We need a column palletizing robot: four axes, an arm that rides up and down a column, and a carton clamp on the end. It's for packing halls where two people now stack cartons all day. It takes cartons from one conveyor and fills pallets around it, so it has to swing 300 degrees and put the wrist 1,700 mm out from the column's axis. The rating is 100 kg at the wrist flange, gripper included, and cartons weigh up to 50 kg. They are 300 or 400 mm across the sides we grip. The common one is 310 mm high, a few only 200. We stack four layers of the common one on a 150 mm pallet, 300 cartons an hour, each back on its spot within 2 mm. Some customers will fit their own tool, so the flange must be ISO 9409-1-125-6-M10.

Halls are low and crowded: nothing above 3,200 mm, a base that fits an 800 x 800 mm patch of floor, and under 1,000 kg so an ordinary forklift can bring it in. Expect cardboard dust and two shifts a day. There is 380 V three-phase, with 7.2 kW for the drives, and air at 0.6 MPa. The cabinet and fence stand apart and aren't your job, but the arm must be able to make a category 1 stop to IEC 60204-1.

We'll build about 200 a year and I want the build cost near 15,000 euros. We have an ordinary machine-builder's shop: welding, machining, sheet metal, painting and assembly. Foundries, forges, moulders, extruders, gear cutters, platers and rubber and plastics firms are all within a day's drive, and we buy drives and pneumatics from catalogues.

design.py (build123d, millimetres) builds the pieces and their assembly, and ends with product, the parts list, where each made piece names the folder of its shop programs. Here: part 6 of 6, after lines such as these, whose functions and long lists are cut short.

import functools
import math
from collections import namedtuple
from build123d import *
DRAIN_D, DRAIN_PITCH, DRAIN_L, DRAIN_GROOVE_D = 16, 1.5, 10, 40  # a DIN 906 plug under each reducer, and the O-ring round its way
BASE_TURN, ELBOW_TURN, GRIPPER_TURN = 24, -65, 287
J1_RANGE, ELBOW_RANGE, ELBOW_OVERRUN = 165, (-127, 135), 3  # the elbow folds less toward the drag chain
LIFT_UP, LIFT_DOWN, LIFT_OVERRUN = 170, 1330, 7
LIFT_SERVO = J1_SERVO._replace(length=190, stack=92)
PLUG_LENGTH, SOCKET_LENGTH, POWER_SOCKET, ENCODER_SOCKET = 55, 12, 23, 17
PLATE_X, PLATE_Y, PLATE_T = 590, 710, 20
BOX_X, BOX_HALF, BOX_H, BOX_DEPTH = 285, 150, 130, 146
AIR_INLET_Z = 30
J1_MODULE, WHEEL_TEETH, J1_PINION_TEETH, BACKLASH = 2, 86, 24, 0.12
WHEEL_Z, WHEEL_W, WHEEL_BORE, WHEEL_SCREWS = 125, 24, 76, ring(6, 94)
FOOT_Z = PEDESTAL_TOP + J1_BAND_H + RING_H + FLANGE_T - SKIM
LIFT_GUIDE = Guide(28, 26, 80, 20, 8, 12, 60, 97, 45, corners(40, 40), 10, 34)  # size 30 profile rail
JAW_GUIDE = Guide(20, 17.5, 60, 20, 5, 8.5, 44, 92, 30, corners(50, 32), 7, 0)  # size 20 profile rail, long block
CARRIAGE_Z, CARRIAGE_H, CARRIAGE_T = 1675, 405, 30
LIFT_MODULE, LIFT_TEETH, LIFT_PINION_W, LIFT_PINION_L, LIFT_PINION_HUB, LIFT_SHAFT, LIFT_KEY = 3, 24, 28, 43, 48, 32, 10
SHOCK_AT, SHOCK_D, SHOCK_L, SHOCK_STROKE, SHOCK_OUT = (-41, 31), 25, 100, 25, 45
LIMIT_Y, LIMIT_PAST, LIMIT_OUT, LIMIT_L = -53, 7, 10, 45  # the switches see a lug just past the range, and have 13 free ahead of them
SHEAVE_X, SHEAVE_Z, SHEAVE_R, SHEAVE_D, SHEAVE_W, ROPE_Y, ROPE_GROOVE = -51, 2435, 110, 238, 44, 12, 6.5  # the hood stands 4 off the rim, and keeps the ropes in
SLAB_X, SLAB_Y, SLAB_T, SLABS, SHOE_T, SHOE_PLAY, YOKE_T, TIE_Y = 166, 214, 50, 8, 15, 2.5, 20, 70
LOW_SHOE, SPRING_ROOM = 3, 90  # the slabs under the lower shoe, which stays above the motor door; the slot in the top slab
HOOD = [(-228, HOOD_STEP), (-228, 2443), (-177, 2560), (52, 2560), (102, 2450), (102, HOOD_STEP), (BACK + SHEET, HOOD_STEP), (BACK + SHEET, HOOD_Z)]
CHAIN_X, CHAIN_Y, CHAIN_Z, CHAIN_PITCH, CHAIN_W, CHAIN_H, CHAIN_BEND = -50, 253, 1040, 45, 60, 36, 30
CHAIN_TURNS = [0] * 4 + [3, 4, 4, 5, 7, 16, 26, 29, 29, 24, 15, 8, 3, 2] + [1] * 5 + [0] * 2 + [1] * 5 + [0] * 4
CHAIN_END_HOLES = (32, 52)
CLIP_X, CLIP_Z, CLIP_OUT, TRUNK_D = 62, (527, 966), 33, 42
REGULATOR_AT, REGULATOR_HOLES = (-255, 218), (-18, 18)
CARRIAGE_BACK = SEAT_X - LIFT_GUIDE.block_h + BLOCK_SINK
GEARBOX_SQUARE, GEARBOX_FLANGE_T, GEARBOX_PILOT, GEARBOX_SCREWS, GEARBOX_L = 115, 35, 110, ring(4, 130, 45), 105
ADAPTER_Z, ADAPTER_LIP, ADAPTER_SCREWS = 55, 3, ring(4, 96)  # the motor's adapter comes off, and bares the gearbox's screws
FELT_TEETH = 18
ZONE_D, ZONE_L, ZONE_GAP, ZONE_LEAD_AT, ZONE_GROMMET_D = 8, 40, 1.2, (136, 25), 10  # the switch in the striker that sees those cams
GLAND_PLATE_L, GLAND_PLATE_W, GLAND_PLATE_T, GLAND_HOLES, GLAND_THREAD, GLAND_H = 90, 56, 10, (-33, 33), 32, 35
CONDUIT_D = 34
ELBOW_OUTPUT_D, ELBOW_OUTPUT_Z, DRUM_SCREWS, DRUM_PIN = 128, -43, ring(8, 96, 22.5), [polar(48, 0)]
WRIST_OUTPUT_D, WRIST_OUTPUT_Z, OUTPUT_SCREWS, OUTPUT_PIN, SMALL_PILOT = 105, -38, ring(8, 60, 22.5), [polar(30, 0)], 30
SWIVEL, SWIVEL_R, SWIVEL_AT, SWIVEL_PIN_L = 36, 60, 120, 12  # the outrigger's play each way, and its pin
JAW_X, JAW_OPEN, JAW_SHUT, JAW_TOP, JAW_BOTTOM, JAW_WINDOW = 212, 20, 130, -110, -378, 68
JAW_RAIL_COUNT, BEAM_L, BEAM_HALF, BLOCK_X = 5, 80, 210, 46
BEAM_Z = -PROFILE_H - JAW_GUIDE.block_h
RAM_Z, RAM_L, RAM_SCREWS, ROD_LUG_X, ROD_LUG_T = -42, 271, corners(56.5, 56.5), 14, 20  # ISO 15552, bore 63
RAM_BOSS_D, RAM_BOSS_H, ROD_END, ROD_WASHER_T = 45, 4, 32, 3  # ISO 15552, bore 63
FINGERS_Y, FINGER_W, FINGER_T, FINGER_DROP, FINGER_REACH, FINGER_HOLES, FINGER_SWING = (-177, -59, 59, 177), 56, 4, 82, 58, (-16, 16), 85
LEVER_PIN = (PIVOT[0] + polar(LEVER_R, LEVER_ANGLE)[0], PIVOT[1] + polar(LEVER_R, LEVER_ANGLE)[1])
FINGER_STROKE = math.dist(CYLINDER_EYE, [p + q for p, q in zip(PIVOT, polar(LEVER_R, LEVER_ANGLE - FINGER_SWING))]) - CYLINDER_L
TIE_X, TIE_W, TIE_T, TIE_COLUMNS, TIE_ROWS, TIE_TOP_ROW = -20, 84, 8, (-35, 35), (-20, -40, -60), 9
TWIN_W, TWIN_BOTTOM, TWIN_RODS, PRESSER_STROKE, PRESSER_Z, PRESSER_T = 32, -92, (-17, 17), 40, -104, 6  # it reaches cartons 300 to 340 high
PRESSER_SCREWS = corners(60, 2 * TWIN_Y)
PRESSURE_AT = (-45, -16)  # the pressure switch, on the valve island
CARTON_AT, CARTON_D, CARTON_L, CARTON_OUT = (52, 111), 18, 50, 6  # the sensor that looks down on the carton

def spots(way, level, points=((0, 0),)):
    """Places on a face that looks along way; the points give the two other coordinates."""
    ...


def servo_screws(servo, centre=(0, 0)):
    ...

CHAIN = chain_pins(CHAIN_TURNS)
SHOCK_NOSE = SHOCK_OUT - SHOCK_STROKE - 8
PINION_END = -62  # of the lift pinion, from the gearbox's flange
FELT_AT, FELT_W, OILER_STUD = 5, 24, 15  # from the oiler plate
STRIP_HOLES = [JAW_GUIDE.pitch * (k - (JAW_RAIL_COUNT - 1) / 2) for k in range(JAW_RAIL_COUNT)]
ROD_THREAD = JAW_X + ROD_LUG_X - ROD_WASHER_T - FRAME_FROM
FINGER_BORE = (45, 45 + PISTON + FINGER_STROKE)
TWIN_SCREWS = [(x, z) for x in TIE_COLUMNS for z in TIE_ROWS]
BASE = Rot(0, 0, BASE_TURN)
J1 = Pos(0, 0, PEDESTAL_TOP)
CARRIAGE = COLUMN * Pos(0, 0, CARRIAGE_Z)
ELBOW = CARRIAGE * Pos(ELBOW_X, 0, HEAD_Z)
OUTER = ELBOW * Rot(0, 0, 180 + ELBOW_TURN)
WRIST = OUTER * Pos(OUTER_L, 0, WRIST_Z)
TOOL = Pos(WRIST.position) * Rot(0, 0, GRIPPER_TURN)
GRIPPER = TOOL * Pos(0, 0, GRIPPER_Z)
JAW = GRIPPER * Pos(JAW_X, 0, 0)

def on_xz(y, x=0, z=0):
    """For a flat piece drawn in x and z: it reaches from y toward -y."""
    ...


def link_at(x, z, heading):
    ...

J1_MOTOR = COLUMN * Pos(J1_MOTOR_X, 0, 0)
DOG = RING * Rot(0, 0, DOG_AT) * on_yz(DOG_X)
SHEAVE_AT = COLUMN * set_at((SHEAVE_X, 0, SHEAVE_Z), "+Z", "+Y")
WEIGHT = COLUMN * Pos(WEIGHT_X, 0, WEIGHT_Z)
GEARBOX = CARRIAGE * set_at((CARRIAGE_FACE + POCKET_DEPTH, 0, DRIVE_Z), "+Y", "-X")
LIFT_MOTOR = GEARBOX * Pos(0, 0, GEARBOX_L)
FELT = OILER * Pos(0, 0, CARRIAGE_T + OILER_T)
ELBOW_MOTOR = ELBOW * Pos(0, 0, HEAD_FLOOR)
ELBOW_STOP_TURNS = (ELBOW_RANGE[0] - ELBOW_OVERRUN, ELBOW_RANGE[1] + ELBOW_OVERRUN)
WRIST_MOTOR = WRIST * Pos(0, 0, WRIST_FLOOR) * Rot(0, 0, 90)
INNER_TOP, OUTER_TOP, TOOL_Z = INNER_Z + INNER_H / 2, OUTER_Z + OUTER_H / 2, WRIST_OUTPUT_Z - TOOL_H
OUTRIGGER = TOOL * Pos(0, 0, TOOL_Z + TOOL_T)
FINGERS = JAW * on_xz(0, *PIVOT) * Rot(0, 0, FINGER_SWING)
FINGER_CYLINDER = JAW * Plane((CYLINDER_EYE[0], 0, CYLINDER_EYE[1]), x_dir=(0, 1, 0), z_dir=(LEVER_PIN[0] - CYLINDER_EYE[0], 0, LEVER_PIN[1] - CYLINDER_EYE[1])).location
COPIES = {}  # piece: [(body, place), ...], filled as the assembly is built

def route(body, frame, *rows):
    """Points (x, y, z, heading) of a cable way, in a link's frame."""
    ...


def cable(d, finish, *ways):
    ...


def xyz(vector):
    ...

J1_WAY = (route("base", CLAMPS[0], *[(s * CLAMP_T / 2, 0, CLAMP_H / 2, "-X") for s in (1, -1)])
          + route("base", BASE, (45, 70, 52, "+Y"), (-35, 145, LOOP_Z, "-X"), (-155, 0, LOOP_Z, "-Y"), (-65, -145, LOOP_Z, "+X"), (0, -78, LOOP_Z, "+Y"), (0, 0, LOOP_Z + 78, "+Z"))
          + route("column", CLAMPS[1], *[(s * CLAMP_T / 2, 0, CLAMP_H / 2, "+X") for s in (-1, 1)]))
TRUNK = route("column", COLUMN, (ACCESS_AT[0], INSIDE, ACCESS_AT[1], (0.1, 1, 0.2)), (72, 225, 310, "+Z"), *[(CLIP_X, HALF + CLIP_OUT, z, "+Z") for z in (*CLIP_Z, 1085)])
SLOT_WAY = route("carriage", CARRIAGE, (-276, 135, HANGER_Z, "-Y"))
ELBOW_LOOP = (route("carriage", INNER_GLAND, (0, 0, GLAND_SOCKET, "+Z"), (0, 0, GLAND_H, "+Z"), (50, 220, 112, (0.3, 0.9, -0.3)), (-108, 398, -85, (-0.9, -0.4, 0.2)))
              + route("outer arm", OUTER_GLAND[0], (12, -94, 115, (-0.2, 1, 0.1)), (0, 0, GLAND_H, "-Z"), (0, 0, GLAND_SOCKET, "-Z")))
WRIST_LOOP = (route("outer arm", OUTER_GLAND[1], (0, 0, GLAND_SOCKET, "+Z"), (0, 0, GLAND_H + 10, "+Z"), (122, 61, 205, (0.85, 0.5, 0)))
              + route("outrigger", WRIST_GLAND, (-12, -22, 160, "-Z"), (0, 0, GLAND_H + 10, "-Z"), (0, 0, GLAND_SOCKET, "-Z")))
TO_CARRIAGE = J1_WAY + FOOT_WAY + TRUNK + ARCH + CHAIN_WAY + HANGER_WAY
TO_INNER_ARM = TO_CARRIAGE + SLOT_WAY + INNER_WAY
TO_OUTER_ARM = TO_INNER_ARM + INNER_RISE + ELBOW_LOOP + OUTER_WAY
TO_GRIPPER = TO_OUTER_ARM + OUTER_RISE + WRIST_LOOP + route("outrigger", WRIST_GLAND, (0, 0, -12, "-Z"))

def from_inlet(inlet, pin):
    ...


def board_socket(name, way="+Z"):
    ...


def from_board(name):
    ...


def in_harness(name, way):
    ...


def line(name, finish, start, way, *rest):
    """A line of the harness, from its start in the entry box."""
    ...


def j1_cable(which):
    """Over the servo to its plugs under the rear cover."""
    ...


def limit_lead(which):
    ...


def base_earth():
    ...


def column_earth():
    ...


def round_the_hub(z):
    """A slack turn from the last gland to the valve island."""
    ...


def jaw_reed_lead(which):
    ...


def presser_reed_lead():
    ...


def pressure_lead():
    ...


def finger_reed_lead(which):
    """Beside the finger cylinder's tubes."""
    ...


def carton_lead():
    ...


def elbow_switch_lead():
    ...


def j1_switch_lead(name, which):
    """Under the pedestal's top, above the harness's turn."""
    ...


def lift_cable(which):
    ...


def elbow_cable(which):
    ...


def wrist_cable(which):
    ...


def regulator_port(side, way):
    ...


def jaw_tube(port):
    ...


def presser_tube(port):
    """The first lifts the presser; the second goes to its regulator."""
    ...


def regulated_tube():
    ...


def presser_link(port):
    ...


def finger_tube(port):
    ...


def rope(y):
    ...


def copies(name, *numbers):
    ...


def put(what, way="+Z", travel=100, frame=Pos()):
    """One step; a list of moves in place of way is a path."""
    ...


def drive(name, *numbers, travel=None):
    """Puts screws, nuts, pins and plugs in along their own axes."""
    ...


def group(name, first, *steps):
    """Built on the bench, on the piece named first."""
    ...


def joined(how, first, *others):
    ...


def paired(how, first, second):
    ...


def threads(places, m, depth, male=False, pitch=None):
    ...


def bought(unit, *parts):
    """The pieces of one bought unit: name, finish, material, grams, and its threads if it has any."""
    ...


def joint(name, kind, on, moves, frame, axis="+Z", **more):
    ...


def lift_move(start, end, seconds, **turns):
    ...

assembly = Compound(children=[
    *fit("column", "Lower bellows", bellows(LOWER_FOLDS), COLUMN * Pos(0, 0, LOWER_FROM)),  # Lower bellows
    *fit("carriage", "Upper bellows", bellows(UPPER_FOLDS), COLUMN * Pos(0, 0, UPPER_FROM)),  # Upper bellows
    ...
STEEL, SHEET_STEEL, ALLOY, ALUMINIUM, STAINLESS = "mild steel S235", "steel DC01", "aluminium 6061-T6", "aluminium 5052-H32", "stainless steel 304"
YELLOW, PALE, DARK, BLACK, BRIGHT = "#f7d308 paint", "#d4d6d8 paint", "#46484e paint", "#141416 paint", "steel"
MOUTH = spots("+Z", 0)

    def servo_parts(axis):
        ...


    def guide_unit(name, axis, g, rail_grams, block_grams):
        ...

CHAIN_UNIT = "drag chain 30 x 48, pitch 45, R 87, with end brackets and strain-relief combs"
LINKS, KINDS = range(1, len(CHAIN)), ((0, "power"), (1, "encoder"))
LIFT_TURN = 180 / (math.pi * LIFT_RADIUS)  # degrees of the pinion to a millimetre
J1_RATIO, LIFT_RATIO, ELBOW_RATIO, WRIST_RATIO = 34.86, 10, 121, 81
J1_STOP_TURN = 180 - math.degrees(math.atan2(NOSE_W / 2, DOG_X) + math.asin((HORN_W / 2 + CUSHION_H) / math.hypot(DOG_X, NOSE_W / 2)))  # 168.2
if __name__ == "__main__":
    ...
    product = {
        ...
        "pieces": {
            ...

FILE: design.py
            **bought("planetary gearbox, size 115, 10:1, 230 N m",
                     ("Gearbox flange", "#141a2c paint", "alloy steel 42CrMo4", 2600),
                     ("Gearbox ring gear", "brass", "alloy steel 42CrMo4", 750, threads(spots("+Z", ADAPTER_Z, ADAPTER_SCREWS), 6, 16)),
                     ("Gearbox output", BRIGHT, "alloy steel 42CrMo4", 1900, threads(spots("-Z", PINION_END + 2), 10, 28)), ("Gearbox input", BRIGHT, "alloy steel 42CrMo4", 350)),
            **bought("motor adapter, size 115 gearbox to 130 frame", ("Gearbox adapter", "#16305c paint", ALLOY, 1900, threads(spots("+Z", GEARBOX_L, servo_screws(LIFT_SERVO)), 8, 18))),
            **bought("cycloidal reducer, size 40E, 121:1, 412 N m, tilting moment 1670 N m",
                     ("Elbow reducer case", "#2a2a2c paint", "alloy steel 42CrMo4", 2500), ("Elbow main bearing", BRIGHT, "bearing steel 100Cr6", 380),
                     ("Elbow reducer seal", "black rubber", "rubber NBR", 50), ("Elbow reducer input", BRIGHT, "alloy steel 42CrMo4", 350),
                     ("Elbow reducer output", BRIGHT, "alloy steel 42CrMo4", 5800, threads(spots("-Z", ELBOW_OUTPUT_Z, DRUM_SCREWS), 12, 25))),
            **bought("cycloidal reducer, size 20E, 81:1, 167 N m, tilting moment 882 N m",
                     ("Wrist reducer case", "#4a3c1c paint", "alloy steel 42CrMo4", 1200), ("Wrist main bearing", BRIGHT, "bearing steel 100Cr6", 150),
                     ("Wrist reducer seal", "black rubber", "rubber NBR", 20), ("Wrist reducer input", BRIGHT, "alloy steel 42CrMo4", 100),
                     ("Wrist reducer output", BRIGHT, "alloy steel 42CrMo4", 3100, threads(spots("-Z", WRIST_OUTPUT_Z, OUTPUT_SCREWS), 8, 18))),
            **guide_unit("profile rail guide, size 30, 2040 long, two ball blocks", "Lift", LIFT_GUIDE, 9150, 880),
            **guide_unit("profile rail guide, size 20, 280 long, one long ball block", "Jaw", JAW_GUIDE, 620, 390),
            **bought("toothed rack, module 3, 29 x 29, induction-hardened", ("Rack", BRIGHT, "steel C45", 9900)),
            **bought("felt oiling pinion, module 3, 18 teeth, with axle", ("Felt pinion", "#d8d2c0 plastic", "felt", 20), ("Oiler axle", "zinc steel", STEEL, 47, threads(MOUTH, 10, OILER_STUD, True), threads(spots("-Z", -OILER_STUD), 6, 7))),
            **bought(CHAIN_UNIT, ("Chain link", "#18181a plastic", "PA6-GF30", 38),
                     ("Chain fixed end", "#18181a plastic", "PA6-GF30", 45, threads(spots("-Z", -CHAIN_W / 2 - 2, [(CHAIN_PITCH - d, 0) for d in CHAIN_END_HOLES]), 5, 8)),
                     ("Chain moving end", "#18181a plastic", "PA6-GF30", 45, threads(spots("-Z", -CHAIN_W / 2 - 2, [(d, 0) for d in CHAIN_END_HOLES]), 5, 8))),
            **bought("pleated way cover of coated fabric, 38 folds, opens to 2000, lower", ("Lower bellows", "#151517 plastic", "fabric", 1500)),
            **bought("pleated way cover of coated fabric, 34 folds, opens to 1800, upper", ("Upper bellows", "#151517 plastic", "fabric", 1350)),
            **bought("pneumatic cylinder ISO 15552, bore 63, stroke 150, with two reed switches",
                     ("Jaw cylinder", "aluminium", ALLOY, 1900, threads(spots("-Z", 0, RAM_SCREWS), 8, 16)),
                     ("Jaw piston", "chrome", "steel C45", 800, threads(spots("+Z", ROD_THREAD + ROD_END), 16, ROD_END, True, 1.5))),
            **bought("round pneumatic cylinder, bore 32, stroke 50, with rear eye, rod fork and two reed switches", ("Finger cylinder", STAINLESS, STAINLESS, 330), ("Finger piston", "chrome", "steel C45", 210)),
            **bought("twin-rod pneumatic cylinder, bore 25, stroke 40, with a reed switch",
                     ("Presser cylinder", "aluminium", ALLOY, 520, threads(spots("+Y", TWIN_W / 2, TWIN_SCREWS), 5, 10)),
                     ("Presser rods", "chrome", "steel C45", 260, threads(spots("-Z", PRESSER_Z, [(x, 0) for x, y in PRESSER_SCREWS if y > 0]), 6, 11))),
            **bought("valve island, three 5/2 double-solenoid valves 24 V 2.5 W, with pilot check valves, a gauge port and eight sensor inputs",
                     ("Valve island", BLACK, ALLOY, 620, threads(spots("+Z", 16, [PRESSURE_AT]), 10, 10, pitch=1))),
            **bought("pressure switch M10 x 1, 24 V, set to 0.5 MPa", ("Pressure switch", "nickel", "brass C360", 55, threads(MOUTH, 10, 8, True, 1))),
            **bought("photoelectric sensor M18 x 1, background suppression, range 300 mm, 24 V PNP", ("Carton sensor", "nickel", "brass C360", 50, threads(MOUTH, CARTON_D, CARTON_L, True, 1))),
            **bought("sensor lock nut M18 x 1", ("Sensor nut", "nickel", "brass C360", 8, threads(spots("+Z", 4), CARTON_D, 4, pitch=1))),
            **bought("air regulator with reverse flow, G1/8, set to 0.1 MPa, with foot", ("Presser regulator", BLACK, ALLOY, 170)),
            **bought("air filter regulator G1/4, 0.05 to 0.85 MPa", ("Air regulator", "#9a9ca0 paint", ALLOY, 400, threads(spots("-Z", 0, [(x, 0) for x in REGULATOR_HOLES]), 5, 12))),
            **bought("bulkhead air coupling M16 x 1.5", ("Air inlet", "nickel", "brass C360", 50, threads(MOUTH, 16, 20, True, 1.5))),
            **bought("heavy-duty panel connector size 16B, modular, 12 poles 690 V 40 A, 6 brake poles 16 A and earth", ("Power inlet", "#8c9094 paint", ALLOY, 240)),
            **bought("heavy-duty panel connector size 16B, 72 poles, 250 V 10 A", ("Signal inlet", "#8c9094 paint", ALLOY, 240)),
            **bought("keyed servo power plug M23, 630 V 30 A, with two brake contacts", ("Power plug", BLACK, "zinc", 110, threads(MOUTH, POWER_SOCKET, 9, pitch=1))),
            **bought("keyed encoder plug M17", ("Encoder plug", BLACK, "zinc", 55, threads(MOUTH, ENCODER_SOCKET, 9, pitch=1))),
            **bought("keyed angle plug for a 60 mm servo", ("Wrist plug", "black plastic", "PA6", 8)),
            **bought("inductive proximity switch, block, range 8 mm, 24 V PNP", ("J1 switch", "black plastic", "PBT-GF30", 140)),
            **bought("inductive proximity switch M12 x 1, range 4 mm, 24 V PNP, normally closed", ("Limit switch", "nickel", "brass C360", 25, threads(MOUTH, 12, LIMIT_L, True, 1))),
            **bought("inductive proximity switch M8 x 1, range 2 mm, 24 V PNP, normally closed", ("Elbow switch", STAINLESS, STAINLESS, 12, threads(MOUTH, ZONE_D, ZONE_L, True, 1))),
            **bought("crimp ring terminal M6 for 6 mm2", ("Earth lug", "zinc steel", "copper", 4)),
            **bought("shoulder screw ISO 7379 8 x 12, M6", ("Swivel pin", "blackened steel", "alloy steel 42CrMo4", 12, threads(MOUTH, 6, 11, True))),
            **bought("snap-in blind plug for a 14 mm hole", ("Skirt plug", "black plastic", "LDPE", 0.5)),
            **bought("floor anchor stud M16, the part above the floor", ("Anchor", "zinc steel", STEEL, 72, threads(spots("+Z", 46), 16, 46, True))),
            **bought("board spacer 3.2 x 6 x 8", ("Board spacer", "nickel", "brass C360", 1.4)),
            **bought("grease nipple DIN 71412 M6", ("J1 nipple", "zinc steel", STEEL, 4, threads(MOUTH, 6, 5.5, True)), ("Elbow nipple", "zinc steel", STEEL, 4, threads(MOUTH, 6, 5.5, True)),
                     ("Wrist nipple", "zinc steel", STEEL, 4, threads(MOUTH, 6, 5.5, True)), ("Oiler nipple", "zinc steel", STEEL, 4, threads(MOUTH, 6, 5.5, True))),
            **bought("grease relief valve M6, opens at 0.02 MPa", ("Relief valve", "zinc steel", STEEL, 4, threads(MOUTH, 6, 5.5, True))),
            **bought("taper plug DIN 906 M16 x 1.5", ("Drain plug", "zinc steel", STEEL, 13, threads(MOUTH, DRAIN_D, DRAIN_L, True, DRAIN_PITCH))),
            **bought("clamp half DIN 3015 group 6, bore 42, elastomer-lined", ("Harness clamp", "black plastic", "PA6", 45)),
            **bought("angled grease nipple M6, short", ("Short nipple", "zinc steel", STEEL, 10, threads(MOUTH, 6, 5.5, True))),
            **bought("angled grease nipple M6, extended", ("Long nipple", "zinc steel", STEEL, 18, threads(MOUTH, 6, 5.5, True))),
            **bought("shaft end washer 6.6 x 30 x 3", ("J1 end washer", "zinc steel", STEEL, 16)),
            **bought("shaft end washer 11 x 42 x 4", ("Lift end washer", "zinc steel", STEEL, 40)),
            **bought("radial shaft seal 60 x 75 x 8 NBR", ("Sleeve seal", "black rubber", "rubber NBR", 22)),
            **bought("swivel hoist ring M16, 1.5 t", ("Hoist ring", "#b01420 paint", "alloy steel 42CrMo4", 520, threads(MOUTH, 16, 24, True))),
            **bought("polyurethane buffer 30 x 25 with M8 stud", ("Buffer", "#c89820 plastic", "TPU", 25, threads(MOUTH, 8, 12, True))),
            **bought("polyurethane pad 25 x 12 with M6 stud", ("Stop pad", "black plastic", "TPU", 11, threads(MOUTH, 6, 10, True))),
            **bought("hydraulic shock absorber M25 x 1.5, stroke 25, 200 J", ("Shock absorber", "blackened steel", STEEL, 310, threads(spots("+Z", SHOCK_NOSE), SHOCK_D, SHOCK_L, True, 1.5))),
            **bought("lock nut M25 x 1.5", ("Shock nut", "blackened steel", STEEL, 22, threads(spots("+Z", 10), SHOCK_D, 10, pitch=1.5))),
            **bought("polyurethane spring 20 x 8.5 x 25, 90 Shore A", ("Rope spring", "#c89820 plastic", "TPU", 8)),
            **bought("spring seat washer 8.5 x 20 x 2.5", ("Spring washer", "zinc steel", STEEL, 5)),
            **bought("swaged stud terminal M8 x 60 for 6 mm wire rope", ("Weight terminal", STAINLESS, STAINLESS, 60, threads(MOUTH, 8, 60, True))),
            **bought("swaged stud terminal M8 x 18 for 6 mm wire rope", ("Carriage terminal", STAINLESS, STAINLESS, 45, threads(MOUTH, 8, 18, True))),
            **bought("conduit clip for 42 mm", ("Conduit clip", "black plastic", "PA6", 18)),
            **bought("conduit gland M32 x 1.5 for 34 mm", ("Conduit gland", "black plastic", "PA6", 35, threads(MOUTH, GLAND_THREAD, 15, True, 1.5))),
            **bought("rubber grommet for a 50 mm hole in a 5 mm wall", ("Grommet", "black rubber", "rubber EPDM", 14)),
            **bought("rubber grommet for a 50 mm hole in 1.5 mm sheet", ("Outlet grommet", "black rubber", "rubber EPDM", 6)),
            **bought("rubber grommet for a 10 mm hole in an 8 mm wall", ("Lead grommet", "black rubber", "rubber EPDM", 1)),
            **bought("oval rubber grommet for a 70 x 32 slot", ("Slot grommet", "black rubber", "rubber EPDM", 5)),
            **bought("slot nut, slot 8, M8", ("Slot nut", "zinc steel", STEEL, 12, threads(MOUTH, 8, 10))),
            **bought("slot nut strip, slot 8, five M5", ("Nut strip", "zinc steel", STEEL, 200, threads(spots("+Z", 0, [(x, 0) for x in STRIP_HOLES]), 5, 10))),
            **bought("flanged plain bush 20 x 23 x 21.5", ("Shaft bush", "bronze", "sintered bronze", 20)),
            **bought("grooved clevis pin 10 x 36", ("Clevis pin", "zinc steel", "steel C45", 26)),
        },
        "bodies": {"base": []},
        # Screws, J1's limit switches, the carriage's rope terminals and the swivel pin go in with medium threadlocker; the earth lugs lie on bare metal.
        # At the weight each rope's stud turns freely in the yoke, and its lock nut presses a spring with half the weight; the shorter rope's stud lifts, and so the two share the load.
        "joins": [
            *joined("weld", "Pedestal shell", "Floor plate", "Pedestal top"),
            *joined("press", "Clinch nut", "Entry box"),
            *joined("press", "Pedestal top", "Carrier dowel", "J1 stop dowel"),
            *joined("press", "Ring dowel", "Turntable ring"),
            *joined("press", "Sleeve seal", "Column flange"),
            *joined("weld", "Column flange", "Plain side", "Cable side", "Column web", "Column back", "Foot rib"),
            *joined("weld", "Plain side", "Column web", "Column back", "Column rib", "Foot rib-3", "Foot rib-4", "Stop seat", "Axle pad-2", "Eye boss-1", "Weight rest-2"),
            *joined("weld", "Cable side", "Column web", "Column back", "Column rib", "Foot rib-1", "Foot rib-2", "Rack seat", "Axle pad-1", "Eye boss-2", "Weight rest-1"),
            *joined("weld", "Column rib", "Column web", "Rack seat", "Stop seat"),
            *joined("press", "Rack dowel", "Rack seat"),
            *joined("press", "Sheave outer ring", "Sheave"),
            *joined("weld", "Hood cheek", "Hood wrap", "Hood band"),
            *joined("weld", "Rear wrap", "Near cheek", "Far cheek"),
            # The bellows are held by self-adhesive hook-and-loop tape, and peel off for service
            *joined("glue", "Lower bellows", "Bellows bracket-1", "Bellows frame-1"),
            *joined("glue", "Upper bellows", "Bellows bracket-2", "Bellows frame-2"),
            *joined("weld", "Inner tube", "Carriage plate", "Arm gusset", "Arm rib", "Head rib", "Hanger bar", "Elbow head"),
            *joined("weld", "Elbow head", "Head rib", "Elbow stop", "Elbow cam"),
            *joined("press", "Lug dowel", "Carriage plate"),
            *joined("weld", "Hanger bar", "Arm gusset-3", "Arm gusset-4"),
            *joined("weld", "Carriage plate", "Arm gusset", "Arm rib"),
            *joined("weld", "Outer tube", "Elbow drum", "Wrist head", "Outer gusset", "Elbow striker"),
            *joined("weld", "Elbow drum", "Outer gusset", "Elbow striker"),
            *joined("press", "Drum dowel", "Elbow drum"),
            *joined("snap", "Grommet", "Inner tube"),
            *joined("snap", "Slot grommet", "Inner tube"),
            *joined("snap", "Lead grommet", "Outer tube"),
            *joined("snap", "Outlet grommet", "Outlet cover"),
            *joined("snap", "Carriage skirt-1", *copies("Skirt plug", 1, 2)),
            *joined("snap", "Carriage skirt-2", *copies("Skirt plug", 3, 4)),
            *joined("snap", "Wrist plug", "Wrist servo"),
            *joined("press", "Tool flange", "Tool dowel", "Output dowel"),
            *joined("press", "Hub dowel", "Hub plate"),
            *joined("glue", "Fixed facing", "Fixed backing"),
            *joined("glue", "Moving facing", "Moving backing"),
            *paired("press", "Shaft bush", "Shaft bearer"),
            *paired("snap", "Pin clip", "Clevis pin"),
            *joined("press", "Lever pin", "Finger shaft", "Finger lever"),
        ],

        "joints": [
            joint("J1", "hinge", "base", "column", J1, range=[BASE_TURN - J1_RANGE, BASE_TURN + J1_RANGE]),
            joint("J1 wheel", "hinge", "column", "J1 wheel", J1 * Pos(0, 0, WHEEL_Z)),
            joint("J1 rotor", "hinge", "column", "J1 rotor", J1_MOTOR),
            joint("lift", "slide", "column", "carriage", CARRIAGE * Pos(CARRIAGE_BACK, 0, CARRIAGE_H / 2), range=[-LIFT_DOWN, LIFT_UP]),
            joint("lift pinion", "hinge", "carriage", "lift pinion", GEARBOX, "-Z"),
            joint("lift rotor", "hinge", "carriage", "lift rotor", LIFT_MOTOR, "-Z"),
            joint("oiler", "hinge", "carriage", "oiler", FELT * Pos(0, 0, FELT_AT + FELT_W / 2)),
            joint("weight", "slide", "column", "weight", WEIGHT, range=[-LIFT_UP, LIFT_DOWN]),
            joint("sheave", "hinge", "column", "sheave", SHEAVE_AT),
            joint("elbow", "hinge", "carriage", "outer arm", ELBOW, range=[angle - ELBOW_TURN for angle in ELBOW_RANGE]),
            joint("elbow rotor", "hinge", "carriage", "elbow rotor", ELBOW_MOTOR),
            joint("wrist", "hinge", "outer arm", "gripper", WRIST, range=[-262, 98]),  # 180 each way from where the outrigger points straight ahead
            joint("wrist rotor", "hinge", "outer arm", "wrist rotor", WRIST_MOTOR),
            joint("swivel", "hinge", "gripper", "outrigger", OUTRIGGER, range=[-SWIVEL, SWIVEL], slack=True),
            joint("jaw", "slide", "gripper", "jaw", JAW * Pos(BLOCK_X, 0, BEAM_Z), "+X", range=[-JAW_SHUT, JAW_OPEN]),
            joint("presser", "slide", "gripper", "presser", GRIPPER * Pos(TIE_X, 0, PRESSER_Z), "-Z", range=[0, PRESSER_STROKE]),
            joint("fingers", "hinge", "jaw", "fingers", FINGERS, "-Z", range=[0, FINGER_SWING]),
            joint("finger cylinder", "hinge", "jaw", "finger cylinder", FINGER_CYLINDER, "+X", range=[-9, 9]),
            joint("finger rod", "slide", "finger cylinder", "finger rod", FINGER_CYLINDER * Pos(0, 0, FINGER_BORE[1]), range=[0, round(FINGER_STROKE, 2)]),
            *[joint(f"chain {k}", "hinge", f"link {k - 1}" if k > 1 else "column", f"link {k}", link_at(*CHAIN[k - 1]), "-Z",
                    range=[-2 - CHAIN_TURNS[k - 1], CHAIN_BEND - CHAIN_TURNS[k - 1]], limp=True) for k in LINKS],
        ],
        "stops": [
            *[{"joint": "J1", "at": round(BASE_TURN + s * J1_STOP_TURN, 1), "between": ["J1 dog-1", f"Stop pad-{k}"]} for s, k in ((1, 1), (-1, 2))],
            {"joint": "lift", "at": -LIFT_DOWN - LIFT_OVERRUN, "between": ["Carriage lug-1", "Shock absorber-1"]},
            {"joint": "lift", "at": LIFT_UP + LIFT_OVERRUN, "between": ["Carriage lug-2", "Shock absorber-2"]},
            *[{"joint": "elbow", "at": angle - ELBOW_TURN, "between": ["Elbow striker-1", f"Stop pad-{k}"]} for k, angle in enumerate(ELBOW_STOP_TURNS, 3)],
            *[{"joint": "jaw", "at": at, "between": ["Jaw piston-1", "Jaw cylinder-1"]} for at in (-JAW_SHUT, JAW_OPEN)],
            *[{"joint": "presser", "at": at, "between": ["Presser rods-1", "Presser cylinder-1"]} for at in (0, PRESSER_STROKE)],
        ],
        "loops": [
            {"between": [f"link {LINKS[-1]}", "carriage"], "at": xyz(link_at(*CHAIN[-1]).position), "axis": [0, 1, 0]},
            {"between": ["finger rod", "fingers"], "at": xyz((JAW * on_xz(0, *LEVER_PIN)).position), "axis": xyz(route("jaw", JAW, (0, 0, 0, "+Y"))[0][2])},
        ],
        "couples": [
            {"follows": "J1 wheel", "drive": "J1", "ratio": -J1_RATIO, "between": ["J1 reducer input-1", "J1 reducer carrier-1"], "unit": True},
            {"follows": "J1 rotor", "drive": "J1 wheel", "ratio": -WHEEL_TEETH / J1_PINION_TEETH, "between": ["J1 pinion-1", "J1 wheel-1"]},
            {"follows": "lift pinion", "drive": "lift", "ratio": -LIFT_TURN, "between": ["Lift pinion-1", "Rack-1"]},
            {"follows": "oiler", "drive": "lift", "ratio": -LIFT_TURN * LIFT_TEETH / FELT_TEETH, "between": ["Felt pinion-1", "Rack-1"]},
            {"follows": "lift rotor", "drive": "lift pinion", "ratio": LIFT_RATIO, "between": ["Gearbox input-1", "Gearbox output-1"], "unit": True},
            {"follows": "weight", "drive": "lift", "ratio": -1, "cable": True},
            {"follows": "elbow rotor", "drive": "elbow", "ratio": ELBOW_RATIO, "between": ["Elbow reducer input-1", "Elbow reducer output-1"], "unit": True},
            {"follows": "wrist rotor", "drive": "wrist", "ratio": WRIST_RATIO, "between": ["Wrist reducer input-1", "Wrist reducer output-1"], "unit": True},
        ],
        # A cam meets a switch well ahead of each end of J1 and of the elbow. From there the stop circuit allows only 18 deg/s toward that end, and stops an axis that is faster:
        # J1, held to 2.9 rad/s2, needs 16 of the 18 degrees left to its pad, so the circuit must answer within 0.03 s; the elbow comes to rest within 21 of its 26. Both of J1's switches together stop it, 2.5 degrees short of the pad.
        "drives": [
            {"joint": "J1", "by": ["J1 stator-1", "J1 rotor-1"], "rated": 1500, "peak": 3700, "speed": 72, "brake": True},
            {"joint": "lift", "by": ["Lift stator-1", "Lift rotor-1"], "rated": 3700, "peak": 9000, "speed": 750, "brake": True},
            {"joint": "elbow", "by": ["Elbow stator-1", "Elbow rotor-1"], "rated": 410, "peak": 1000, "speed": 145, "brake": True},
            {"joint": "wrist", "by": ["Wrist stator-1", "Wrist rotor-1"], "rated": 75, "peak": 220, "speed": 222},
            {"joint": "jaw", "by": ["Jaw cylinder-1", "Jaw piston-1"], "rated": 1680, "peak": 1680, "speed": 300},
            {"joint": "presser", "by": ["Presser cylinder-1", "Presser rods-1"], "rated": 190, "peak": 1170, "speed": 200},  # both cylinders, at 0.1 and at 0.6 MPa
            {"joint": "fingers", "by": ["Finger cylinder-1", "Finger piston-1"], "rated": 19, "peak": 19, "speed": 250},  # shut, where they carry; the lever gives 5 when open
        ],
        "tools": [{"on": "Tool flange-1", "at": xyz((TOOL * Pos(0, 0, TOOL_Z)).position), "payload_kg": 100}],
        "slings": [[f"{name} bellows-1", "column", "carriage"] for name in ("Lower", "Upper")],
        # The cabinet (380 V 3~, behind a 20 A breaker) stands apart. On the stop button or a limit switch, its two-channel circuit has the drives brake
        # all four axes, then takes their torque off, drops the three brakes and vents the air (stop category 1, IEC 60204-1). If the mains fail, the
        # brakes drop and the drives short their motors. Each brake has two cores of its own, switched in both poles, with a varistor across them.
        # The valves stay where they are without current, and their check valves keep the grip without air.
        # The robot lifts only with a carton seen, the jaw's pressure up and its reeds both off, and the fingers shut; it leaves only with fingers open and presser up.
        # Rail or signal     Source, rating                         Cable, from the inlets in the entry box
        # J1 servo           drive 1, 400 V, 9.5 A, 28 A peak       4G2.5 + 2 x 1 shielded, power inlet (40 A) to its plug (30 A)
        # lift servo         drive 2, 400 V, 9 A, 27 A peak         4G2.5 + 2 x 1 shielded, power inlet to its plug
        # elbow servo        drive 3, 400 V, 5 A, 15 A peak         4G1.5 + 2 x 0.75 shielded, power inlet to its plug
        # wrist servo        drive 4, 230 V, 2.8 A, 8.4 A peak      4G0.5 shielded, power inlet to its plug
        # three brakes       safe outputs of drives 1 to 3, 0.8 A   the 24 V pair in each servo's power cable
        # four encoders      each drive, 5 V, 0.15 A                3 x 2 x 0.2 shielded, signal inlet to their plugs
        # junction board     control supply, 24 V, 2 A              24 x 0.25, signal inlet to J1 of the board
        # six valve coils    controller outputs, +24 V, 0.1 A each  16 x 0.25, J2 of the board to the valve island
        # five reed switches controller inputs, 24 V, fuse F1       the same cable, and a lead each from the valve island: jaw 2, fingers 2, presser up
        # pressure switch    controller input, 24 V, fuse F1        likewise
        # carton sensor      controller input, 24 V, fuse F1        likewise; the island's eighth input is spare
        # six switches       stop circuit (home: controller), F2    3 x 0.25 each, J3 to J8 of the board
        # earth              the cabinet's earth bar                6 mm2 to the floor plate and the column; each servo's earth core bonds its link; the gripper has only 24 V PELV
        # air                the cell's dump valve, 0.6 MPa         10 mm tube to the regulator, 8 mm on to the valve island, 6 mm to the cylinders
        "cables": [
            *[line(f"J1 {kind}", "black rubber", from_inlet(k, 0), J1_WAY, j1_cable(k)) for k, kind in KINDS],
            *[line(f"lift {kind}", ("black rubber", "grey rubber")[k], from_inlet(k, 1), TO_CARRIAGE, lift_cable(k)) for k, kind in KINDS],
            *[line(f"elbow {kind}", "black rubber", from_inlet(k, 2), TO_INNER_ARM, elbow_cable(k)) for k, kind in KINDS],
            *[line(f"wrist {kind}", "black rubber", from_inlet(k, 3), TO_OUTER_ARM, wrist_cable(k)) for k, kind in KINDS],
            line("gripper", "black rubber", from_board("gripper"), TO_GRIPPER, round_the_hub(47)),
            cable(9, "grey rubber", from_inlet(1, 4), route("base", BASE, (239, 104, 66, (-0.1, 0.1, -1))), board_socket("cabinet", "-Z")),
            *[cable(4, "black rubber", j1_switch_lead(name, which)) for which, name in enumerate(("home", "left", "right"))],
            *[line(name, "black rubber", from_board(name), J1_WAY, limit_lead(which)) for which, name in enumerate(("low", "high"))],
            line("elbow", "black rubber", from_board("elbow"), TO_OUTER_ARM[:-2], elbow_switch_lead()),
            *[cable(3, "black rubber", lead(which)) for lead in (jaw_reed_lead, finger_reed_lead) for which in (0, 1)],
            *[cable(3, "black rubber", lead()) for lead in (presser_reed_lead, pressure_lead, carton_lead)],
            cable(5, "#5a9a20 plastic", base_earth()),
            line("earth", "#5a9a20 plastic", from_inlet(0, 4), J1_WAY, column_earth()),
            line("air", "black plastic", route("base", BASE, (BOX_X - 20, 0, PLATE_T + AIR_INLET_Z, "-X")), TO_CARRIAGE, route("carriage", CARRIAGE, (-276, 186, 180, "+Z")), regulator_port(-1, "+Y")),
            cable(8, "#1c62d0 plastic", regulator_port(1, "-Y"), route("carriage", CARRIAGE, (-250, 160, 180, (-0.1, -0.45, -0.9))),
                  in_harness("air", TO_GRIPPER)[len(TO_CARRIAGE + SLOT_WAY):], round_the_hub(56)),
            *[cable(6, "#1c62d0 plastic", tube_way(port)) for tube_way in (jaw_tube, presser_tube, presser_link, finger_tube) for port in (0, 1)],
            cable(6, "#1c62d0 plastic", regulated_tube()),
            cable(TRUNK_D, "black plastic", TRUNK),
            cable(CONDUIT_D, "black plastic", ELBOW_LOOP),
            cable(CONDUIT_D, "black plastic", WRIST_LOOP),
            *[cable(6, "steel", rope(s * ROPE_Y)) for s in (-1, 1)],
        ],
        "order": [
            {"put": ["Floor plate-1"]}, *put("Pedestal shell"), *put("Pedestal top"),
            *drive("Anchor"), *drive("Anchor washer"), *drive("Anchor nut"),
            *drive("Board spacer"), *put("Junction board"), *drive("Board screw"), *drive("Earth lug", 1), *drive("Earth screw", 1),
            *group("base clamp", "Clamp foot", put("Harness clamp-1"), put("Harness clamp-2"), drive("Clamp screw", 1, 2)),
            *put("@base clamp", [(0, 0, 1), (200, 0, 0)], frame=BASE), *drive("Clamp foot screw"),
            *group("entry box", "Entry box", *[drive("Clinch nut")], put("Power inlet, Signal inlet", "+X", 50, BASE), drive("Inlet screw"), drive("Air inlet"), drive("Air inlet nut")),
            *put("@entry box", "+Z", 160), *drive("Box screw"),
            *put("J1 switch"), *drive("J1 switch screw"), *drive("J1 stop dowel"), *put("J1 stop"), *drive("J1 stop screw"), *drive("Limit switch", 1, 2), *drive("Stop pad", 1, 2, travel=15),
            *drive("Drain plug", 1), *drive("Carrier dowel"), *put("Sleeve O-ring, Carrier O-ring"), *put("Sleeve liner"), *put("Cable sleeve", "+Z", 220), *drive("Sleeve screw"),
            *put("J1 reducer carrier, J1 reducer case, J1 main bearing, J1 reducer seal, J1 reducer input", "+Z", 220), *drive("Carrier screw"),
            *put("J1 wheel"), *drive("Wheel screw"),
            *group("ring", "Turntable ring", put("Ring O-ring-1", "-Z"), put("Ring O-ring-2"), drive("Ring dowel"), drive("J1 nipple"), drive("Relief valve", 1)),
            *put("@ring", "+Z", 150), *drive("Ring screw"),
            *group("dog", "J1 dog", put("J1 cam", "-Z"), drive("Cam screw")), *put("@dog", "+Z", 80, DOG), *drive("Dog screw"),
            *group("plain side", "Plain side", put("Eye boss-1, Weight rest-2", "+Y"), put("Foot rib-3, Foot rib-4", "-Y")),
            *group("cable side", "Cable side", put("Eye boss-2, Weight rest-1", "-Y"), put("Foot rib-1, Foot rib-2", "+Y")),
            *group("column", "Column web", put("Column rib", "-X"), put("@plain side", "-Y"), put("@cable side", "+Y"), put("Column back", "+X"), put("Rack seat, Stop seat", "-X"),
                   put("Axle pad"), put("Column flange", "-Z"), put("Sleeve seal", "-Z")),
            *put("@column"), *drive("Column screw"), *drive("Sunk column screw"), *drive("Earth lug", 2), *drive("Earth screw", 2), *drive("Buffer"),
            *put("Harness clamp-3", "+X", 250), *put("Harness clamp-4", "+X", 250), *drive("Clamp screw", 3, 4),
            *group("J1 drive", servo_parts("J1"), put("Servo O-ring-1", "-Z"), put("J1 pinion", "-Z"), drive("J1 end washer"), drive("J1 end screw")),
            *put("@J1 drive", [(0, 0, 75), (250, 0, 0)]), *put("J1 servo screw", [(0, 0, 310), (250, 0, 0)]), *drive("Power plug", 1), *drive("Encoder plug", 1),
            *put("Lift rail", "-X"), *drive("Rail screw"), *put("Rack", "-X"), *drive("Rack screw"), *drive("Rack dowel"),
            *[step for k, nipple in ((1, "Long nipple-1"), (3, "Long nipple-2"), (2, "Short nipple-1"), (4, "Short nipple-2"))
              for step in group(f"block {k}", f"Lift block-{k}", put(nipple, "+Z" if k % 2 else "-Z", 20)) + put(f"@block {k}", "+Z", 800)],
            *drive("Limit switch", 3, 4), *drive("Limit nut"),
            *[step for k, name in enumerate(("lower stop", "upper stop"), 1) for step in group(name, f"Stop block-{k}", drive("Shock absorber", k, travel=100), drive("Shock nut", k))],
            *put("@lower stop", "-X"), *put("@upper stop", "-X"), *drive("Stop screw"),
            *put("Datum block", "-Y"), *drive("Datum screw"), *drive("Hoist ring"),
            *group("yoke", "Weight yoke", drive("Weight terminal", travel=80), drive("Rope spring"), drive("Spring washer"), drive("Rope nut")),
            *group("weight", "Weight slab-1", *[put(f"Weight slab-{k}") for k in range(2, LOW_SHOE + 1)], put("Weight shoe-1"), *[put(f"Weight slab-{k}") for k in range(LOW_SHOE + 1, SLABS)],
                   put("Weight shoe-2"), put("Top slab"), put("@yoke"), put("Tie rod", "+Z", 520), drive("Tie nut")),
            *put("@weight", "+Z", 2050),
            *group("sheave", "Sheave", put("Sheave inner ring-1, Sheave outer ring-1", "-Y"), put("Bearing spacer", "+Y"), put("Sheave inner ring-2, Sheave outer ring-2", "+Y"),
                   put("Sheave axle", "+Y", 200), put("Axle spacer-1", "-Y"), put("Axle spacer-2", "+Y")),
            *put("@sheave", "+Z", 200), *drive("Axle screw"), *drive("Collar screw"),
            *group("oiler", "Oiler plate", put("Oiler axle, Felt pinion", "+X"), drive("Oiler nipple")),
            *group("gearbox", "Gearbox flange, Gearbox ring gear, Gearbox output", put("Lift pinion", "+X"), drive("Lift end washer"), drive("Lift end screw")),
            *group("carriage", "Carriage plate", put("Inner tube", "-X"), put("Hanger bar", "+Y"), put("Arm gusset-1, Arm gusset-2", "-Y"), put("Arm gusset-3, Arm gusset-4", "+Y"), put("Arm rib", "-Z"),
                   put("Elbow head", "-X"), put("Head rib", "-Z"), put("Elbow stop", "-Z"), put("Elbow cam", "-Z"), drive("Stop pad", 3, 4, travel=15), drive("Blanking screw"),
                   drive("Lug dowel"), put("Carriage lug", "+X"), drive("Lug screw")),
            *put("@carriage", "-X", 150), *drive("Carriage terminal"),
            *put(", ".join(copies("Block screw")[:8]), [(-45, 0, 0), (0, -150, 0)]), *put(", ".join(copies("Block screw")[8:]), [(-45, 0, 0), (0, 150, 0)]),
            *put("@oiler", "-X"), *drive("Oiler screw"), *put("@gearbox", "-X"), *drive("Gearbox screw"), *put("Gearbox adapter", "-X"), *drive("Adapter screw"),
            *group("lift drive", servo_parts("Lift"), put("Gearbox input", "+X"), drive("Lift input screw")),
            *put("@lift drive", "-X"), *drive("Lift servo screw"),
            *put("Elbow case O-ring", "-Z"), *put("Elbow reducer case, Elbow main bearing, Elbow reducer seal, Elbow reducer output", "-Z"), *drive("Elbow case screw"), *drive("Elbow nipple"), *drive("Relief valve", 2),
            *group("elbow drive", servo_parts("Elbow"), put("Servo O-ring-2", "-Z"), put("Elbow reducer input", "-Z"), drive("Elbow input screw")),
            *put("@elbow drive", "+Z", 150), *drive("Elbow servo screw"), *put("Grommet"), *put("Slot grommet", "+Y", 80), *drive("Power plug", 2, 3), *drive("Encoder plug", 2, 3),
            *group("outer arm", "Outer tube", put("Elbow drum", "-X", 150, OUTER), put("Wrist head", "+X", 150, OUTER), put("Outer gusset-1", "+Y", 100, OUTER), put("Outer gusset-2", "-Y", 100, OUTER),
                   put("Elbow striker"), drive("Drum dowel"), put("Drain O-ring-1"), drive("Drain plug", 2), put("Lead grommet")),
            *put("@outer arm", "-Z"), *drive("Drum screw"),
            *put("Wrist O-ring"), *put(servo_parts("Wrist")), *drive("Wrist servo screw"), *put("Wrist plug", "+X", 7, WRIST_MOTOR),
            *put("Wrist reducer input", "-Z"), *drive("Wrist input screw"),
            *put("Wrist case O-ring", "-Z"), *put("Wrist reducer case, Wrist main bearing, Wrist reducer seal, Wrist reducer output", "-Z"), *drive("Wrist case screw"), *drive("Wrist nipple"), *drive("Relief valve", 3),
            *put("Gland plate"), *drive("Gland screw"), *put("Elbow switch", "+X", 50, OUTER), *drive("Elbow switch nut"), *drive("Conduit gland", 1, 2, 3),
            *group("tool flange", "Tool flange", put("Tool dowel", "-Z"), drive("Output dowel"), put("Drain O-ring-2"), drive("Drain plug", 3),
                   put("Outrigger"), drive("Swivel washer"), drive("Swivel pin"), drive("Conduit gland", 4)),
            *put("@tool flange", "-Z"), *drive("Output screw"), *put("Gripper hub", "-Z"), *drive("Tool screw"),
            *group("hub plate", "Hub plate", drive("Hub dowel")), *put("@hub plate", "-Z"), *drive("Hub screw"),
            *group("top plate", "Top plate", put("Valve island, Presser regulator"), drive("Valve screw"), drive("Regulator foot screw"), drive("Pressure switch"), put("Carton sensor"), drive("Sensor nut")),
            *group("fixed lining", "Fixed backing", put("Fixed facing", "+X", 50, GRIPPER)),
            *group("moving lining", "Moving backing", put("Moving facing", "-X", 50, GRIPPER)),
            *group("beam", "Jaw beam", put("Rod lug"), drive("Rod lug screw"), put("Jaw gusset, Cylinder ear", "-Z"), drive("Gusset screw"), drive("Ear screw"), put("Jaw block"), drive("Jaw block screw")),
            *group("jaw", "Moving jaw", put("@beam", "+X", 100, GRIPPER), put("Shaft bearer", "+X", 100, GRIPPER), drive("Jaw back screw"),
                   drive("Shaft bush"), put("Finger lever", "+X", 100, GRIPPER), put("Finger shaft", "+Y", 450, GRIPPER), drive("Lever pin"), put("Finger"), drive("Finger screw"),
                   put("Finger cylinder, Finger piston", "+X", 100, GRIPPER), drive("Clevis pin"), put("Pin clip", "+X", 30, GRIPPER),
                   put("@moving lining", "-X", 50, GRIPPER), drive("Moving facing screw")),
            *group("gripper", "Fixed jaw", put("Jaw cylinder, Jaw piston", "+X", 100, GRIPPER), drive("Cylinder screw"), put("@fixed lining", "+X", 50, GRIPPER), drive("Fixed facing screw"),
                   put("Frame profile", "+X", 100, GRIPPER), put("End plate-1", "-X", 50, GRIPPER), drive("Jaw end screw"),
                   *[put(f"Slot nut-{k}, Slot nut-{k + 1}", "+X", 560, GRIPPER) for k in (5, 1, 3, 7)], drive("Corner screw"), put("Nut strip", "+X", 300, GRIPPER),
                   put("Jaw rail", "-Z"), drive("Jaw rail screw"), drive("Rod washer"), put("@jaw", "+X", 200, GRIPPER), drive("Rod nut", travel=30),
                   put("End plate-2", "+X", 50, GRIPPER), drive("Open end screw"), put("@top plate"), drive("Top screw"),
                   put("Tie plate-1", "-Y", 50, GRIPPER), put("Tie plate-2", "+Y", 50, GRIPPER), drive("Tie screw"),
                   put("Presser cylinder, Presser rods", "-Z", 400), drive("Twin screw"), put("Presser", "-Z", 300), drive("Presser screw")),
            *put("@gripper", "-Z"), *drive("Gripper screw"),
            *put("Locking pin", "-X"), *drive("Locking screw"),  # parked; until now it has held the carriage to the column
            *put("Chain stay", "+Y"), *drive("Stay screw"), *put("Chain fixed end", "-Z"), *drive("Fixed end screw"),
            *put("Chain hanger", "+Y"), *drive("Hanger screw"), *put("Air regulator"), *drive("Regulator screw"), *put("Chain moving end", "-Z"), *drive("Moving end screw"),
            *[{"put": [f"Chain link-{k}"], "in_place": "opened"} for k in LINKS],
            *drive("Conduit clip"), *drive("Clip screw"),
            *put("Bellows bracket", "-X", 150), *drive("Bracket screw"), *put("Bellows frame", "-X", 150), *drive("Frame screw"),
            *put("Carriage skirt-1", "-Y"), *put("Carriage skirt-2", "+Y", 50), *drive("Skirt screw"), *drive("Skirt plug", travel=20),
            *put("Lower bellows, Upper bellows", "-X", 130),
            *group("hood", "Hood wrap", put("Hood cheek-1", "-Y"), put("Hood cheek-2", "+Y"), put("Hood band", "-X")), *put("@hood", "+Z", 250), *drive("Hood screw"),
            *group("rear cover", "Rear wrap", put("Near cheek", "-Y"), put("Far cheek", "+Y")), *put("@rear cover", "+X", 200), *drive("Rear screw"),
            *put("Access cover", "-Y"), *put("Outlet cover", "+Y"), *drive("Access screw"), *drive("Outlet grommet"), *put("Hatch cover", "+X"), *drive("Hatch screw"),
            *put("Entry lid", [(0, 0, 25), (200, 0, 0)], frame=BASE), *drive("Lid screw"),
        ],
        "show": [
            *lift_move(0, 9, 1.5, J1=(0, -35), elbow=(0, 35), wrist=(0, -60), jaw=(0, JAW_OPEN)),
            {"move": {"jaw": -80}, "seconds": 0.4},
            {"move": {"fingers": FINGER_SWING, "presser": PRESSER_STROKE}, "seconds": 0.4},
            *lift_move(9, 3, 1.0, J1=(-35, -20)),
            {"move": {"J1": 90, "elbow": 115, "wrist": -150}, "seconds": 2.4},
            *lift_move(3, 11, 1.2),
            {"move": {"fingers": 0, "presser": 0}, "seconds": 0.4},
            {"move": {"jaw": 0}, "seconds": 0.3},
            *lift_move(11, 0, 2.2, J1=(90, 0), elbow=(115, 0), wrist=(-150, 0)),
        ],
        "stands": False,
        "mounted": ["Floor plate-1", *copies("Anchor")],
        "spec": {"grams": 825000, "size": [None, None, FOOT_Z + HOOD[2][1]], "volts": 380, "watts": 7200, "mates": [["Tool flange-1", "PCD 125"]]},
    }
    for name, places in COPIES.items():
        for k, (body, _) in enumerate(places, 1):
            product["bodies"].setdefault(body, []).append(f"{name}-{k}")
